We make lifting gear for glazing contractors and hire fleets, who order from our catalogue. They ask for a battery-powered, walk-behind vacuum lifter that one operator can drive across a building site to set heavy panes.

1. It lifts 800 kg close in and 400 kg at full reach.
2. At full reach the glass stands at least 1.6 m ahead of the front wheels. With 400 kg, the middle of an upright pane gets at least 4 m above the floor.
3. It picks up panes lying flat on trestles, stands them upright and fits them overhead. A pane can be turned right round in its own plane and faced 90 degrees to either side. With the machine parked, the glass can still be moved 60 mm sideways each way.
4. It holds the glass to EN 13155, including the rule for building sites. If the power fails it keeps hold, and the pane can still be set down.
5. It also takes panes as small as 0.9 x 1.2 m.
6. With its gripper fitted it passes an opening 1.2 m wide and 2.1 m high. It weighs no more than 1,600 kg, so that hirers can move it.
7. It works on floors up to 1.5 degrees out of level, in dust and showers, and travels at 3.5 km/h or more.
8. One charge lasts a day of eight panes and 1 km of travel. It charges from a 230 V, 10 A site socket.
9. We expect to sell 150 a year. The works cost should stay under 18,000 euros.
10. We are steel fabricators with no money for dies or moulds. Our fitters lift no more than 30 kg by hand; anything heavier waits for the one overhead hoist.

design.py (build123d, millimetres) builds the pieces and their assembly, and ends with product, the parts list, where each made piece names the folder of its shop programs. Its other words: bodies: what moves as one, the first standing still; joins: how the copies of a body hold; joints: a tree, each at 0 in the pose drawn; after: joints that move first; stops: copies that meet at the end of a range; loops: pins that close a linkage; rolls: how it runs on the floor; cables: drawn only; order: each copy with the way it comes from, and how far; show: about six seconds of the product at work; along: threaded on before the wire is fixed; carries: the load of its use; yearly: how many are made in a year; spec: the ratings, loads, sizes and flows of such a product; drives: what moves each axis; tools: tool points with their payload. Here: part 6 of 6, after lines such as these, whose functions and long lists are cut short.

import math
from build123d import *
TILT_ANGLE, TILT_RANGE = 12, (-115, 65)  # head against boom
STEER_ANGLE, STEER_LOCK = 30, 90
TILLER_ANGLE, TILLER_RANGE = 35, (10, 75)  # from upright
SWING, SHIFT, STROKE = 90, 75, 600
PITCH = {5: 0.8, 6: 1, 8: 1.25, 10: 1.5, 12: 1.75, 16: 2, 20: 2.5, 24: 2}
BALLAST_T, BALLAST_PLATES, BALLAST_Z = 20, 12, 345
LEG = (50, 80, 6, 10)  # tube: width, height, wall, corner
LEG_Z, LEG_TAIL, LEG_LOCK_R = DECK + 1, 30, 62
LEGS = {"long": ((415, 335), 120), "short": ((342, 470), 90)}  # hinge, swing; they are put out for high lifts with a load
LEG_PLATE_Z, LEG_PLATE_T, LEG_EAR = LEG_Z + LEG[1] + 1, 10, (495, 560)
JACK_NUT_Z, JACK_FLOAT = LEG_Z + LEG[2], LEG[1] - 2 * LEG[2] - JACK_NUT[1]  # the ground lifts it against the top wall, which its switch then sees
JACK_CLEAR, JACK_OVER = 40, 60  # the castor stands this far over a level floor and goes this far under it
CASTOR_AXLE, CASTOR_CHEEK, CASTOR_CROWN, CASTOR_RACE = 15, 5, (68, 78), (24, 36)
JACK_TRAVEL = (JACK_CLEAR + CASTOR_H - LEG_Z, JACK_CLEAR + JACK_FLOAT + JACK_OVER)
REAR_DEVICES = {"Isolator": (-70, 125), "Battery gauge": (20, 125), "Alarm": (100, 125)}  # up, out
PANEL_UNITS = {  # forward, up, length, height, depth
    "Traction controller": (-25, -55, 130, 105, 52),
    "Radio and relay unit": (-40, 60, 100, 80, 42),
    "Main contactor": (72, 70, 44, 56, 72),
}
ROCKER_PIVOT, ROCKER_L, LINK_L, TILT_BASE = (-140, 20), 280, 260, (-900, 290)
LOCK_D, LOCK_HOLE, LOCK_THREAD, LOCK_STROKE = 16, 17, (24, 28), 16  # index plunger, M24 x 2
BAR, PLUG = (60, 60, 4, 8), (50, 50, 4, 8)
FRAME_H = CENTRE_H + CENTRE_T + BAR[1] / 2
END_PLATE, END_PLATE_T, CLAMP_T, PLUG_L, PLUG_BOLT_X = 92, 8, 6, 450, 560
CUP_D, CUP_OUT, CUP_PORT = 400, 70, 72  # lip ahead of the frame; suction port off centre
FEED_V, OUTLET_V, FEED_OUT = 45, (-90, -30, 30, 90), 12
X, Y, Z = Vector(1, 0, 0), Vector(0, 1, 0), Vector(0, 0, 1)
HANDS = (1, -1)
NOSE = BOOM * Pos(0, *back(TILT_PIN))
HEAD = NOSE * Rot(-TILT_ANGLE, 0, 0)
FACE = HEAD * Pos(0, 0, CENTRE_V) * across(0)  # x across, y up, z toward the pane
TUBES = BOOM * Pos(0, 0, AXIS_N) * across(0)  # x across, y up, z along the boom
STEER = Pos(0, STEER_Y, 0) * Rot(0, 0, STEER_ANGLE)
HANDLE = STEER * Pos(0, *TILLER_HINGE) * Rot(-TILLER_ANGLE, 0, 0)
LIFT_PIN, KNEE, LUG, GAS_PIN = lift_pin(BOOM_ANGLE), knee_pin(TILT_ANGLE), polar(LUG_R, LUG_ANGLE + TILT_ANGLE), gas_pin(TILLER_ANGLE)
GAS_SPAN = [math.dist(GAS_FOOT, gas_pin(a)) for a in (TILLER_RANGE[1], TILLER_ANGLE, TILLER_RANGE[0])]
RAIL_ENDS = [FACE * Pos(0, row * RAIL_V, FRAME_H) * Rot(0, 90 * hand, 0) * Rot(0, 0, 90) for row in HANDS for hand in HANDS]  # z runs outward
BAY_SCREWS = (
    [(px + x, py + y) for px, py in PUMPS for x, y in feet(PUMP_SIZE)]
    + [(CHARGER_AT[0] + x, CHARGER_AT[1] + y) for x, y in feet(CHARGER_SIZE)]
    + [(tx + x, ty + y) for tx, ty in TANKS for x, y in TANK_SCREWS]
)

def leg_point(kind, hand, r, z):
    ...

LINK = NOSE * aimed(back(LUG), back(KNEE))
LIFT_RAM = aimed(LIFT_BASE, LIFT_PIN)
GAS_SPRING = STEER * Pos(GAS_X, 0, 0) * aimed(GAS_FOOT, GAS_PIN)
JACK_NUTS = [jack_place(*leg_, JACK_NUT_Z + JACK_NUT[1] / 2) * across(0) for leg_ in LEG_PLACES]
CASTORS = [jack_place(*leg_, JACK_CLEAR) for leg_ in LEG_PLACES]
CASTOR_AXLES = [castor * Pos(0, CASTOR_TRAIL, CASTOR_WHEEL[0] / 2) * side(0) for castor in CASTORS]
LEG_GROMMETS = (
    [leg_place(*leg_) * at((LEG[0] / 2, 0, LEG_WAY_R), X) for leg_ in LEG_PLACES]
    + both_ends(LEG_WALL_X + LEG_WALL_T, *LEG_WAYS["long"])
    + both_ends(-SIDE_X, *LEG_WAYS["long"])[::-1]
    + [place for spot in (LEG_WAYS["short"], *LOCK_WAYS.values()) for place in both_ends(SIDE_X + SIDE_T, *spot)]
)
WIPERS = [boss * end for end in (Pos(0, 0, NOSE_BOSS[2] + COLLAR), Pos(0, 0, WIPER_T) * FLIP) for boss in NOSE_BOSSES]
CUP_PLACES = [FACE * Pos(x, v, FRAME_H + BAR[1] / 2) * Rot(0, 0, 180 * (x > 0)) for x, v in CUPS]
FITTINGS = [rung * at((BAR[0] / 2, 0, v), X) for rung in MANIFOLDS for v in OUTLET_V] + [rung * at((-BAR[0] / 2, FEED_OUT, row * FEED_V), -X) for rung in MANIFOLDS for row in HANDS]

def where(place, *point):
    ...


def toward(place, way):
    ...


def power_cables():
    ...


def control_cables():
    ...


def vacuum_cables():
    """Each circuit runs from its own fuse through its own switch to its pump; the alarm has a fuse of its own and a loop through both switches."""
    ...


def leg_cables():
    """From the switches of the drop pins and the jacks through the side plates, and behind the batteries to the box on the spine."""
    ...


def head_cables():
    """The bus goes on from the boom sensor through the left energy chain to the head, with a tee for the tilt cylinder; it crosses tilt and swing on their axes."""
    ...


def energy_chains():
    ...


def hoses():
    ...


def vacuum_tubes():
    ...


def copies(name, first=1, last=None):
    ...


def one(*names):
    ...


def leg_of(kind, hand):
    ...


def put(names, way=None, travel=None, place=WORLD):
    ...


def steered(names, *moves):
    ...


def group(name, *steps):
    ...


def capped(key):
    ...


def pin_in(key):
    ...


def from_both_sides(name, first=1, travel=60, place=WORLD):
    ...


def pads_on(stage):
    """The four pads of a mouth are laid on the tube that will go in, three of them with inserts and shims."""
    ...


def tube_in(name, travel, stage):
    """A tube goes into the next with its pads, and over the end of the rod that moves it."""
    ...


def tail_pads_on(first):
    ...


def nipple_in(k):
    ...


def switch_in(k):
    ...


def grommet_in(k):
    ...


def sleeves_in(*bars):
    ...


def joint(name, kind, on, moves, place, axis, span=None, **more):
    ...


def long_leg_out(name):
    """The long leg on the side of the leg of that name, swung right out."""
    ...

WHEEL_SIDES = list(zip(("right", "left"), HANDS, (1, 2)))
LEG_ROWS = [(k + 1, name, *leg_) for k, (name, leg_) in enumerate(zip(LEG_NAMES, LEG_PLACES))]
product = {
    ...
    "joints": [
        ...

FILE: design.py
        *[j for k, name, kind, hand in LEG_ROWS for j in (
            joint(f"{name} lock", "slide", "chassis", f"{name} lock", leg_point(kind, hand, LEG_LOCK_R, LEG_PLATE_Z), Z, (0, 115), loose=True),
            joint(f"{name} leg", "hinge", "chassis", f"{name} leg", leg_point(kind, hand, 0, LEG_Z + LEG[1] / 2), Z * -hand, (0, LEGS[kind][1]), holds_by=[f"Leg lock-{k}", leg_of(kind, hand)],
                  **({"after": long_leg_out(name)} if kind == "short" else {})),
            joint(f"{name} float", "slide", f"{name} leg", f"{name} nut", JACK_NUTS[k - 1], Y, (0, JACK_FLOAT), holds_by="load", after={**long_leg_out(name), f"{name} jack": 360 * JACK_CLEAR / PITCH[20]}),
            # past a level floor the jack takes up the leg's play and sag, or reaches into a dip; stowed, the two castors of a side lie too close to swivel right round
            joint(f"{name} jack", "screw", f"{name} nut", f"{name} jack", JACK_NUTS[k - 1], -Y, [360 * end / PITCH[20] for end in JACK_TRAVEL], pitch=PITCH[20], after=long_leg_out(name)),
            joint(f"{name} castor", "hinge", f"{name} jack", f"{name} castor", CASTORS[k - 1] * Pos(0, 0, sum(CASTOR_CROWN) / 2), Z, after=long_leg_out(name)),
            joint(f"{name} castor wheel", "hinge", f"{name} castor", f"{name} castor wheel", CASTOR_AXLES[k - 1], Z),
        )],
    ],
    "loops": [
        {"between": ["lift rod", "boom"], "at": [0, *LIFT_PIN], "axis": [1, 0, 0]},
        {"between": ["links", "yoke"], "at": where(LINK), "axis": [1, 0, 0]},
        {"between": ["tilt rod", "rocker"], "at": where(LINK, 0, 0, LINK_L), "axis": [1, 0, 0]},
        {"between": ["gas rod", "tiller"], "at": where(GAS_SPRING, 0, 0, GAS_SPAN[1]), "axis": toward(STEER, X)},
    ],
    "stops": [
        *[{"joint": "side shift", "at": end, "between": one("Shift rod", "Shift barrel")} for end in (-SHIFT, SHIFT)],
        *[{"joint": f"telescope {k}", "at": end, "between": [f"Telescope rod-{k}", f"Telescope barrel-{k}"]} for k in (1, 2) for end in (0, STROKE)],
        *[{"joint": "steering", "at": end - STEER_ANGLE, "between": one("Steering stop", "Tiller foot")} for end in (-STEER_LOCK, STEER_LOCK)],
        *[{"joint": "tiller", "at": end - TILLER_ANGLE, "between": ["Tiller tube-1", f"Tiller stop-{k}"]} for k, end in enumerate(TILLER_RANGE, 1)],
        *[{"joint": "swing", "at": end, "between": one("Swing stop", "Yoke top")} for end in (-SWING, SWING)],
        *[{"joint": f"{name} lock", "at": end, "between": [f"Lock pin-{k}", f"Lock body-{k}"]} for k, name in ((1, "swing"), (2, "rotation")) for end in (0, LOCK_STROKE)],
        *[{"joint": f"{name} {kind} leg", "at": end, "between": [leg_of(kind, hand), stop]} for name, hand, k in WHEEL_SIDES
          for kind, stops in (("long", (f"Leg rib-{k}", "Front plate-1")), ("short", copies("Leg post", 2 * k - 1, 2 * k))) for end, stop in zip((0, LEGS[kind][1]), stops)],
        *[{"joint": f"{name} float", "at": end, "between": [f"Jack nut-{k}", leg_of(kind, hand)]} for k, name, kind, hand in LEG_ROWS for end in (0, JACK_FLOAT)],
    ],
    # Cylinders are rated at 14 MPa and peak at the relief valve's 16 MPa, on the side that carries the load; speeds are those of 5.5 l/min or of the throttles.
    # Their brake is a counterbalance or pilot check valve. The levers change along the stroke, and one figure stands for each joint:
    # the lift gives 43,000 N m with the boom level and 24,400 right up, where the load asks 12,000; the tilt 5,400 to 16,400
    "drives": [
        {"joint": "travel", "by": one("Drive housing", "Drive wheel"), "rated": 140, "peak": 400, "speed": 420, "brake": True},
        {"joint": "side shift", "by": one("Shift barrel", "Shift rod"), "rated": 7700, "peak": 8800, "speed": 15, "brake": True},
        {"joint": "lift", "by": one("Lift barrel", "Lift rod"), "rated": 41500, "peak": 47400, "speed": 1.8, "brake": True},
        *[{"joint": f"telescope {k}", "by": [f"Telescope barrel-{k}", f"Telescope rod-{k}"], "rated": 27000, "peak": 31000, "speed": 40, "brake": True} for k in (1, 2)],
        {"joint": "tilt", "by": one("Tilt barrel", "Tilt rod"), "rated": 7750, "peak": 8900, "speed": 5, "brake": True},
    ],
    "tools": [{"on": "Centre plate-1", "at": where(FACE, 0, 0, FRAME_H + BAR[1] / 2 + CUP_OUT), "payload_kg": 800}],  # retracted; 400 kg with the boom run out
    "rolls": {"along": [0, -1, 0], "wheels": [["right wheels", "Tyre-1", "Tyre-2"], ["left wheels", "Tyre-3", "Tyre-4"], ["travel", "Drive wheel-1"]]},
    # Supply: two 12 V 120 Ah batteries in series, with three fuses on the plus pole: motion rail 175 A, control rail 30 A, charger 30 A. Each rail has a pole of the isolator.
    #   The charger (24 V 15 A) blocks travel; the 230 V inlet's earth goes to it and to a screw on bare metal of the chassis.
    #   Motion rail, 24 V 150 A on 25 mm2, behind the main contactor, whose coil either stop button cuts; pump and travel are interlocked and never run together:
    #     pump motor, 2000 W, 110 A: the pack's start contactor; drive motor, 1200 W, 150 A peak: traction controller, 16 mm2;
    #     brake and Hall sensors: the controller's brake output and inputs, one 8-core cable.
    #   Control rail, 24 V on 6 mm2, stays live at a stop or when the motion fuse blows, so that the pane is kept. The fuse box splits it six ways:
    #     7.5 A to each vacuum switch, whose own relay runs its pump (60 W) without the controller;
    #     1 A to the alarm, which sounds from its own back-up for 30 minutes when its supply falls under 21 V, or when either vacuum switch or the controller opens its loop;
    #     7.5 A to the controller's outputs, 18 of 24: ten valve solenoids (12-core loom), start contactor, main contactor, two release valves, alarm loop, battery gauge, travel enable, creep speed;
    #     2 A to its logic and radio, and 3 A to its sensors: stop button, two vacuum switches, the lift cylinder's two transducers, four drop pins and four jacks (12-core cable from the sensor box),
    #     tiller head (throttle, keys, belly switch) with the tiller switch on its cable, and one CAN cable through boom sensor (length, angle, side slope),
    #     the tilt cylinder's two transducers and head sensor (pitch, and the sensors of both plungers).
    # Limits: every switch is on in the safe state, so a broken lead or a silent sensor bars the move.
    #   The load is the lift cylinder's moment less the tilt cylinder's, over the reach of the tilt pin, wherever the head holds the pane; outward moves stop 10% over the chart,
    #   which falls from 800 kg retracted to 400 kg run out. Lowering ends at -15 degrees, before the piston bottoms.
    #   Above 30 degrees it lifts a load only while all four drop pins stand in legs that are right out, and each jack has met the ground since its pin went in;
    #   it then travels on the castors at 0.1 m/s, and stops at 2 degrees of side slope.
    #   With either plunger out, no cylinder moves and the drive is braked; so is the drive with the tiller near either stop. At a vacuum alarm the pane can only be set down, at creep speed.
    # Oil: pack to valve bank, and back through the filter; two hoses to each cylinder, those of the boom through throttles.
    #   Without power, the hand pump and the valves' levers behind the right lid work every cylinder, and set the pane down through the counterbalance valves.
    # Vacuum: two circuits of four cups, each with a dial gauge that needs no power. At the alarm's -70 kPa and a friction of 0.5 both hold 4.1 times an upright 800 kg pane,
    #   and one alone 2.0 times, which EN 13155 asks on building sites; it would slip at -34. Until a pull test proves that friction, a pane over 440 kg, or over 220 on four cups, is also slung to the frame there.
    "cables": power_cables() + control_cables() + vacuum_cables() + leg_cables() + head_cables() + hoses() + energy_chains() + vacuum_tubes(),
    "order": [
        # each weldment is welded, bored and painted before its bushes and nipples go in
        put("Floor-1"),
        group("mast", put("Mast plate-2"), put(one("Mast front", "Mast back", "Tail end") + copies("Spine bulkhead", 1, 2), X, 100), put(one("Spine lid", "Haunch plate"), X, 100),
              put("Mast plate-1", X, 60), put("Mast boss-1", X, 130), *from_both_sides("Lift boss"), put("Pin keeper-3", -X, 20),
              put("Tail plate-1", Y, 300), put("Tail plate-2", -Z, 250), put("Head tube-1", Z, 1050)),
        put("@mast", Z, 100), put(copies("Battery frame", 1, 2), Z, 200), put("Front plate-1", -Y, 50), put("Rear plate-1", Z, 1250), put("Right side plate-1", X, 250), put("Left side plate-1", -X, 250),
        put(copies("Leg rib", 1, 2), Z, 80), put(copies("Leg wall", 1, 2) + copies("Leg post", 1, 4), Z, 100),
        *from_both_sides("Leg plate", travel=250), put(copies("Switch tab", 1, 4), Z, 50), put("Steering stop-1", Z, 50),
        put(one("Right nose cheek", "Left nose cheek"), -Y, 50), *from_both_sides("Nose boss", travel=400), put("Bumper-1", -Y, 50),
        *from_both_sides("Pivot bush"), *from_both_sides("Axle bush"), *[put(f"Wiper-{k}", Z, 20, place) for k, place in enumerate(WIPERS, 1)], nipple_in(1), nipple_in(5), nipple_in(6),
        put(["Steering cone-1", "Steering cup-1"], -Z, 60), put(["Steering cone-2", "Steering cup-2"], Z, 60),
        # side shift, axle and front wheels
        put(one("Shift barrel", "Shift rod"), X, 550), put(copies("Shift screw", 1, 4), X, 40), put("Shift grommet-1", X, 30), put("Front trim-1", -Y, 30), put("Axle-1", X, 800),
        group("shift collar", put("Axle collar-2"), put("Shift arm-1", X, 40), put(copies("Shift lug", 1, 2), X, 40)),
        put("Axle collar-1", X, 250), put("@shift collar", -X, 280), put(copies("Collar dowel", 1, 2), -Y, 80), *pin_in("shift"),

        *[step for name, hand, k in WHEEL_SIDES for step in (
            group(f"{name} hub", put(f"Wheel hub-{k}"), put(f"Hub flange-{2 * k - 1}", X * -hand, 60), put(f"Hub flange-{2 * k}", X * hand, 60),
                  put([f"Wheel bearing {ring_}-{2 * k - 1}" for ring_ in ("inner", "outer")], X * -hand, 30), put(f"Bearing spacer-{k}", X * hand, 170),
                  put([f"Wheel bearing {ring_}-{2 * k}" for ring_ in ("inner", "outer")], X * hand, 30),
                  put([f"Rim-{2 * k - 1}", f"Tyre-{2 * k - 1}"], X * -hand, 90), put(copies("Wheel bolt", 10 * k - 9, 10 * k - 5), X * -hand, 70),
                  put([f"Rim-{2 * k}", f"Tyre-{2 * k}"], X * hand, 100), put(copies("Wheel bolt", 10 * k - 4, 10 * k), X * hand, 70)),
            put(f"@{name} hub", X * hand, 220), *capped(("axle", hand)),
        )],
        # drive, steering and tiller
        group("drive", put("Steering plate-1"), put("Steering stem-1", Z, 30), put("Cable clip-1", -Z, 30), put("Clip screw-1", -Z, 30), put(one("Drive housing", "Drive wheel"), -Z, 30), put(copies("Drive bolt", 1, 4), Z, 50)),
        put("@drive", -Z, 500),
        group("tiller bracket", put("Tiller hub-1"), put("Tiller foot-1", -Z, 30), put(copies("Tiller ear", 1, 2), Z, 50), put(copies("Tiller stop", 1, 2), X, 80, STEER)),
        put("Stem key-1", X, 20, STEER), put("@tiller bracket", Z, 80), *capped("stem"),
        put("Tiller tube-1", Z, 100, HANDLE), *pin_in("tiller"), put("Tiller grommet-1", -Y, 15, HANDLE), put(copies("Rivet nut", 1, 2), Y, 20, HANDLE),
        put(one("Tiller head", "Thumb wheel", "Belly button") + copies("Tiller grip", 1, 2), Z, 100, HANDLE), put(copies("Head screw", 1, 2), Y, 30, HANDLE),
        put(one("Gas spring barrel", "Gas spring rod"), X, 60, STEER), put(one("Gas spring foot screw", "Gas spring top screw"), X, 110, STEER), put(copies("Gas spring nut", 1, 2), -X, 20, STEER), *switch_in(1),
        # ballast: the plates slide in on the floor's ledge
        put(copies("Tie rod", 1, 2), X, 400),
        *[put(f"Ballast plate-{h * BALLAST_PLATES + k + 1}", X * hand, 300) for h, hand in enumerate(HANDS) for k in range(BALLAST_PLATES)],
        *[put([f"{piece}-{k}", f"{piece}-{k + 2}"], X * hand, 40) for piece in ("Tie washer", "Tie nut") for _, hand, k in WHEEL_SIDES],
        # support legs
        *[grommet_in(k) for k in range(5, len(LEG_GROMMETS) + 1)],
        *[step for k, name, kind, hand in sorted(LEG_ROWS, key=lambda row: row[2] == "long") for step in (
            group(f"{name} spindle", put(f"Jack spindle-{k}"), put(f"Jack wheel-{k}", Z, 30)),
            group(f"{name} nut", put(f"Jack nut-{k}"), put(f"Switch tab-{k + 4}", -Y, 30), *switch_in(k + 5)),
            group(f"{name} leg", put(leg_of(kind, hand)), put(f"Leg sleeve-{k}", Z, 90), grommet_in(k), put(f"@{name} nut", Y, 110), put(f"@{name} spindle", Z, 160),
                  put([f"Castor {piece}-{k}" for piece in ("head", "fork", "wheel")], -Z, 30)),
            steered(f"@{name} leg", (0, 20, 0), (250 * hand, 0, 0)), *pin_in((kind, hand)), put(f"Leg lock-{k}", Z, 120), *switch_in(k + 1),
        )],
        # under the hood
        put(copies("Vacuum tank", 1, 2) + copies("Vacuum pump", 1, 2) + one("Charger", "Sensor box"), Z, 650), put(copies("Bay screw", 1, len(BAY_SCREWS) + 2), Z, 650), put(copies("Vacuum valve", 1, 2), Z, 250),
        put(one("Lift barrel", "Lift rod"), Z, 700), *pin_in("lift base"), put("Hose end-1", -Z, 20, LIFT_RAM),
        put("Power pack-1", Z, 650), put(copies("Pack screw", 1, 4), Z, 650), put("Oil filter-1", Z, 420), put(copies("Filter bolt", 1, 2), X, 30),
        put(copies("Battery", 1, 2), Z, 550), put(copies("Battery rod", 1, 2), Z, 500), put(copies("Battery nut", 3, 4), -Z, 30), put("Battery bar-1", Z, 300), put(copies("Battery nut", 1, 2), Z, 300),
        put("Terminal fuse-1", Z, 300), put(copies("Pole bolt", 1, 4), Z, 300), put("Earth washer-1", -Y, 20), put("Earth screw-1", -Y, 20),
        put(copies("Vacuum switch", 1, 2) + one("Mains inlet"), Y, 60), put(copies("Panel nut", 5, 7), -Y, 40), put(copies("Window trim", 1, 2), Y, 30), put("Grommet-4", Z, 30),
        # boxes
        group("right box", put("Right box wall-1"), steered(copies("Clinch nut", 1, 2), (0, -5, 0), (0, 0, 320)), steered(copies("Clinch nut", 3, 8), (-5, 0, 0), (0, 0, 320)),
              put("Box floor-1", -Z, 30), put("Right box top-1", Z, 30), put(copies("Unit stud", 7, 10), -X, 30), put("Slot trim-1", Z, 12),
              put("Throttle bank-1", Y, 30), put(copies("Throttle screw", 1, 2), Y, 70)),
        group("left box", put("Left box wall-1"), steered(copies("Clinch nut", 9, 14), (5, 0, 0), (0, 0, 320)),
              put("Box floor-2", -Z, 30), put("Left box top-1", Z, 30), put(copies("Unit stud", 1, 6), X, 30), put("Slot trim-2", Z, 12),
              put("Fuse box-1", Y, 30), put(copies("Fuse box screw", 1, 2), -Y, 30)),
        put("@right box", X, 300), put("@left box", -X, 300), put(copies("Box screw", 1, 4), X, 220), put(copies("Box screw", 5, 8), -X, 220),
        put("Grommet-1", X, 220), put(copies("Grommet", 2, 3), -X, 220),
        put("Aerial-1", Z, 60), put("Panel nut-8", -Z, 40),
        put(one("Valve bank", "Hand pump"), X, 220), put(copies("Unit nut", 7, 10), X, 220), put(one(*PANEL_UNITS), -X, 220), put(copies("Unit nut", 1, 6), -X, 220),
        put(copies("Vacuum gauge", 1, 2), Y, 60), put(copies("Panel nut", 9, 10), -Y, 36),
        put("Stop button-1", Z, 60), put("Panel nut-1", -Z, 40), put(one(*REAR_DEVICES), Y, 60), put(copies("Panel nut", 2, 4), -Y, 40),
        *from_both_sides("Box lid"), put(copies("Lid screw", 1, 6), X, 30), put(copies("Lid screw", 7, 12), -X, 30),
        # the booms are nested on a bench; the pads' sliding faces are greased and their backs stay dry
        group("inner boom", put("Inner boom-1"), put("Inner collar-1", Z, 200, TUBES), put("Nose bulkhead-1", Z, 30, TUBES), *from_both_sides("Nose plate", travel=150), put(copies("Nose keeper", 1, 3), X, 20),
              put("Wire stop-1", Z, 30, TUBES), put(copies("Chain head", 1, 2), -Z, 30, TUBES), put(copies("Chain head screw", 1, 4), Z, 40, TUBES), *tail_pads_on(4), *pads_on(1)),
        group("middle boom", put("Middle boom-1"), put("Middle collar-1", Z, 30, TUBES), *tail_pads_on(0),
              put(["Telescope barrel-2", "Telescope rod-2"], -Z, 150, TUBES), put(copies("Flange screw", 5, 8), Z, 40, TUBES), *tube_in("@inner boom", 1700, 1), *pads_on(0)),
        group("boom", put("Outer boom-1"), put("Outer collar-1", Z, 30, TUBES), put("Heel plate-1", -Z, 30, TUBES), put("Lifting eye-1", Y, 30, TUBES), put("Cheek web-1", -Y, 30, TUBES),
              *from_both_sides("Boom cheek", travel=120), put(copies("Pin keeper", 1, 2), X, 20), put(copies("Lift boss", 3, 4), -Y, 120, TUBES), *from_both_sides("Tray pad"), *from_both_sides("Tray pad", 3),
              put(one("Telescope barrel", "Telescope rod"), -Z, 150, TUBES), put(copies("Flange screw", 1, 4), Z, 40, TUBES), *tube_in("@middle boom", 1650, 0),
              put("Boom sensor-1", -Z, 30, TUBES), put(copies("Sensor screw", 1, 2), -Z, 80, TUBES),
              put("Right tray-1", X, 150), put("Left tray-1", -X, 150), put(copies("Tray screw", 1, 8)[::2], X, 130), put(copies("Tray screw", 1, 8)[1::2], -X, 130),
              *[group(name.lower(), put(f"{name}-1"), put(copies("Block plug", 2 * k + 1, 2 * k + 2), Z, 20, TUBES)) for k, name in enumerate(("Hose block", "Vacuum block"))],
              *[steered(name, toward(TUBES, Y * 30), X * 120 * hand) for names in (("@hose block", "@vacuum block"), copies("Chain foot", 1, 2)) for name, hand in zip(names, HANDS)],
              put(copies("Block screw", 1, 4) + copies("Chain foot screw", 1, 4), -Y, 30, TUBES)),
        put("@boom", Z, 300), *pin_in("pivot"), *pin_in("lift top"),
        # tilt linkage and wrist
        group("rocker", put("Rocker hub-1"), *from_both_sides("Rocker"), put("Pin keeper-5", X, 20), *from_both_sides("Rocker bush"), nipple_in(2)),
        put("@rocker", Z, 200, NOSE), *pin_in("rocker"),
        group("yoke", put("Yoke web-1"), *from_both_sides("Yoke ear"), put("Yoke hub-1", X, 120), put("Index plate-1", -Z, 60, HEAD), put("Yoke top-1", Z, 30, HEAD), put("Pin keeper-4", X, 20),
              *from_both_sides("Wrist bush"), nipple_in(3), put("Head sensor-1", -X, 30), put(copies("Sensor screw", 3, 4), -X, 40)),
        put("@yoke", -Y, 200, NOSE), *pin_in("tilt"),
        group("links", put("Link spacer-1"), *from_both_sides("Tilt link"), put(copies("Link bush", 1, 2), X, 30), put(copies("Link bush", 3, 4), -X, 30)),
        put("@links", Z, 400, LINK), *pin_in("lug"),
        put(one("Tilt barrel", "Tilt rod"), Z, 200, NOSE), *pin_in("tilt base"), *pin_in("knee"), nipple_in(7), nipple_in(8),
        group("bracket", put("Swing sleeve-1"), put("Swing rib-1", -Z, 80, HEAD), put("Lock arm-1", -Z, 40, HEAD), put("Swing rib-2", Z, 50, HEAD), put("Face plate-1", Z, 30, FACE),
              put("Swing stop-1", X, 60), put("Lock boss-1", -Z, 80, HEAD), put("Lock boss-2", Z, 30, FACE), put("Wrist bush-3", Z, 50, HEAD), put("Wrist bush-4", -Z, 50, HEAD), nipple_in(4)),
        put("@bracket", Z, 250, FACE), put("Kingpin-1", -Z, 320, HEAD), *capped("kingpin top"), *capped("kingpin foot"), put("Kingpin screw-1", X, 50), put(one("Lock body", "Lock pin", "Lock sensor"), Z, 90, HEAD),
        put(one("Inner ring", "Outer ring"), Z, 60, FACE), put(copies("Inner ring screw", 1, 12), Z, 70, FACE), put(one("Union body", "Union rotor"), Z, 120, FACE), put(copies("Union screw", 1, 2), Z, 110, FACE),
        # cup frame
        group("ladder", put("Rail-1"), put(copies("Manifold rung", 1, 2) + copies("Rung", 1, 2), -Y, 30, FACE), put("Rail-2", -Y, 30, FACE), put(copies("Cup arm", 1, 4), Z, 80, FACE), put("Centre plate-1", -Z, 30, FACE),
              sleeves_in(*copies("Cup arm", 1, 4)), *[put(f"Fitting-{k + 1}", Z, 20, place) for k, place in enumerate(FITTINGS)]),
        put("@ladder", Z, 100, FACE), put(copies("Outer ring screw", 1, 10), Z, 110, FACE), put(["Lock body-2", "Lock pin-2", "Lock sensor-2"], -Z, 90, FACE),
        put(copies("Strap post", 1, 2), Z, 80, FACE), put("Union strap-1", Z, 80, FACE), put(copies("Strap screw", 1, 2) + copies("Union screw", 3, 4), Z, 110, FACE),
        *[step for k, end in enumerate(RAIL_ENDS, 1) for step in (
            group(f"extension {k}", put(f"Rail extension-{k}"), put(f"End plate-{k}", Z, 30, end)), put(f"@extension {k}", Z, PLUG_L + 20, end),
            put(f"Extension screw-{k}", X, 90, end), put(f"Extension nut-{k}", -X, 30, end),
        )],
        *[step for _, hand, k in WHEEL_SIDES for step in (group(f"end bar {k}", put(f"End bar-{k}"), sleeves_in(f"End bar-{k}")), put(f"@end bar {k}", X * hand, 60))],
        *[step for k, end in enumerate(RAIL_ENDS, 1) for step in (put(f"Clamp plate-{k}", Z, 30, end), put(copies("Clamp bolt", 4 * k - 3, 4 * k), Z, 90, end))],
        put(copies("Tube cap", 1, 4), Y, 30, FACE), put(copies("Tube cap", 5, 8), -Y, 30, FACE),
        *[put([f"Cup pad-{k}", f"Cup back-{k}"], Z, 110, FACE) for k in range(1, 9)], put(copies("Cup washer", 1, 8), -Z, 40, FACE), put(copies("Cup nut", 1, 8), -Z, 40, FACE),
        # covers
        group("nose cover", put("Nose cover-1"), *from_both_sides("Cover side")),
        put("@nose cover", Z, 300), *from_both_sides("Cover screw", travel=30), put(copies("Cover screw", 3, 4), -Y, 30),
        group("hood", put("Hood top-1"), put(one("Right hood bevel", "Left hood bevel"), -Z, 60), *from_both_sides("Hood skirt"), put("Hood face-1", -Y, 30)),
        put("@hood", -Y, 1700), put(copies("Hood screw", 1, 8)[::2], X, 30), put(copies("Hood screw", 1, 8)[1::2], -X, 30), put(one("Handset", "Handset magnet"), Z, 30),
    ],
    "show": [
        {"move": {"steering": -STEER_ANGLE}, "seconds": 0.6},
        {"move": {"roll": 600, "lift": -15, "tilt": -TILT_ANGLE}, "seconds": 1.5},
        {"move": {"telescope 1": 500, "telescope 2": 500, "side shift": 60}, "seconds": 1.1},
        {"move": {"swing lock": LOCK_STROKE, "rotation lock": LOCK_STROKE}, "seconds": 0.2},
        {"move": {"rotation": 90, "swing": 30}, "seconds": 0.9},
        {"move": {"rotation": 180, "swing": 0}, "seconds": 0.9},
        {"move": {"swing lock": 0, "rotation lock": 0}, "seconds": 0.2},
        {"move": {"lift": 45, "tilt": 30 - TILT_ANGLE, "side shift": 0}, "seconds": 1.6},
    ],
    "carries": [{"on": copies("Cup back", 1, 8), "newtons": 7850}],
    "spec": {
        "grams": 1600000,
        "volts": 24,
        "flows": [  # through a cup, and through a manifold rung to its feed
            {"of": "air", "bar": 0.8, "in": where(CUP_PLACES[0], CUP_PORT, 0, CUP_OUT - 22), "out": where(CUP_PLACES[0], CUP_PORT, 0, 3), "bore": 5},
            {"of": "air", "bar": 0.8, "in": where(FITTINGS[0], 0, 0, 11), "out": where(FITTINGS[2 * len(OUTLET_V)], 0, 0, 11), "bore": 5},
        ],
    },
}
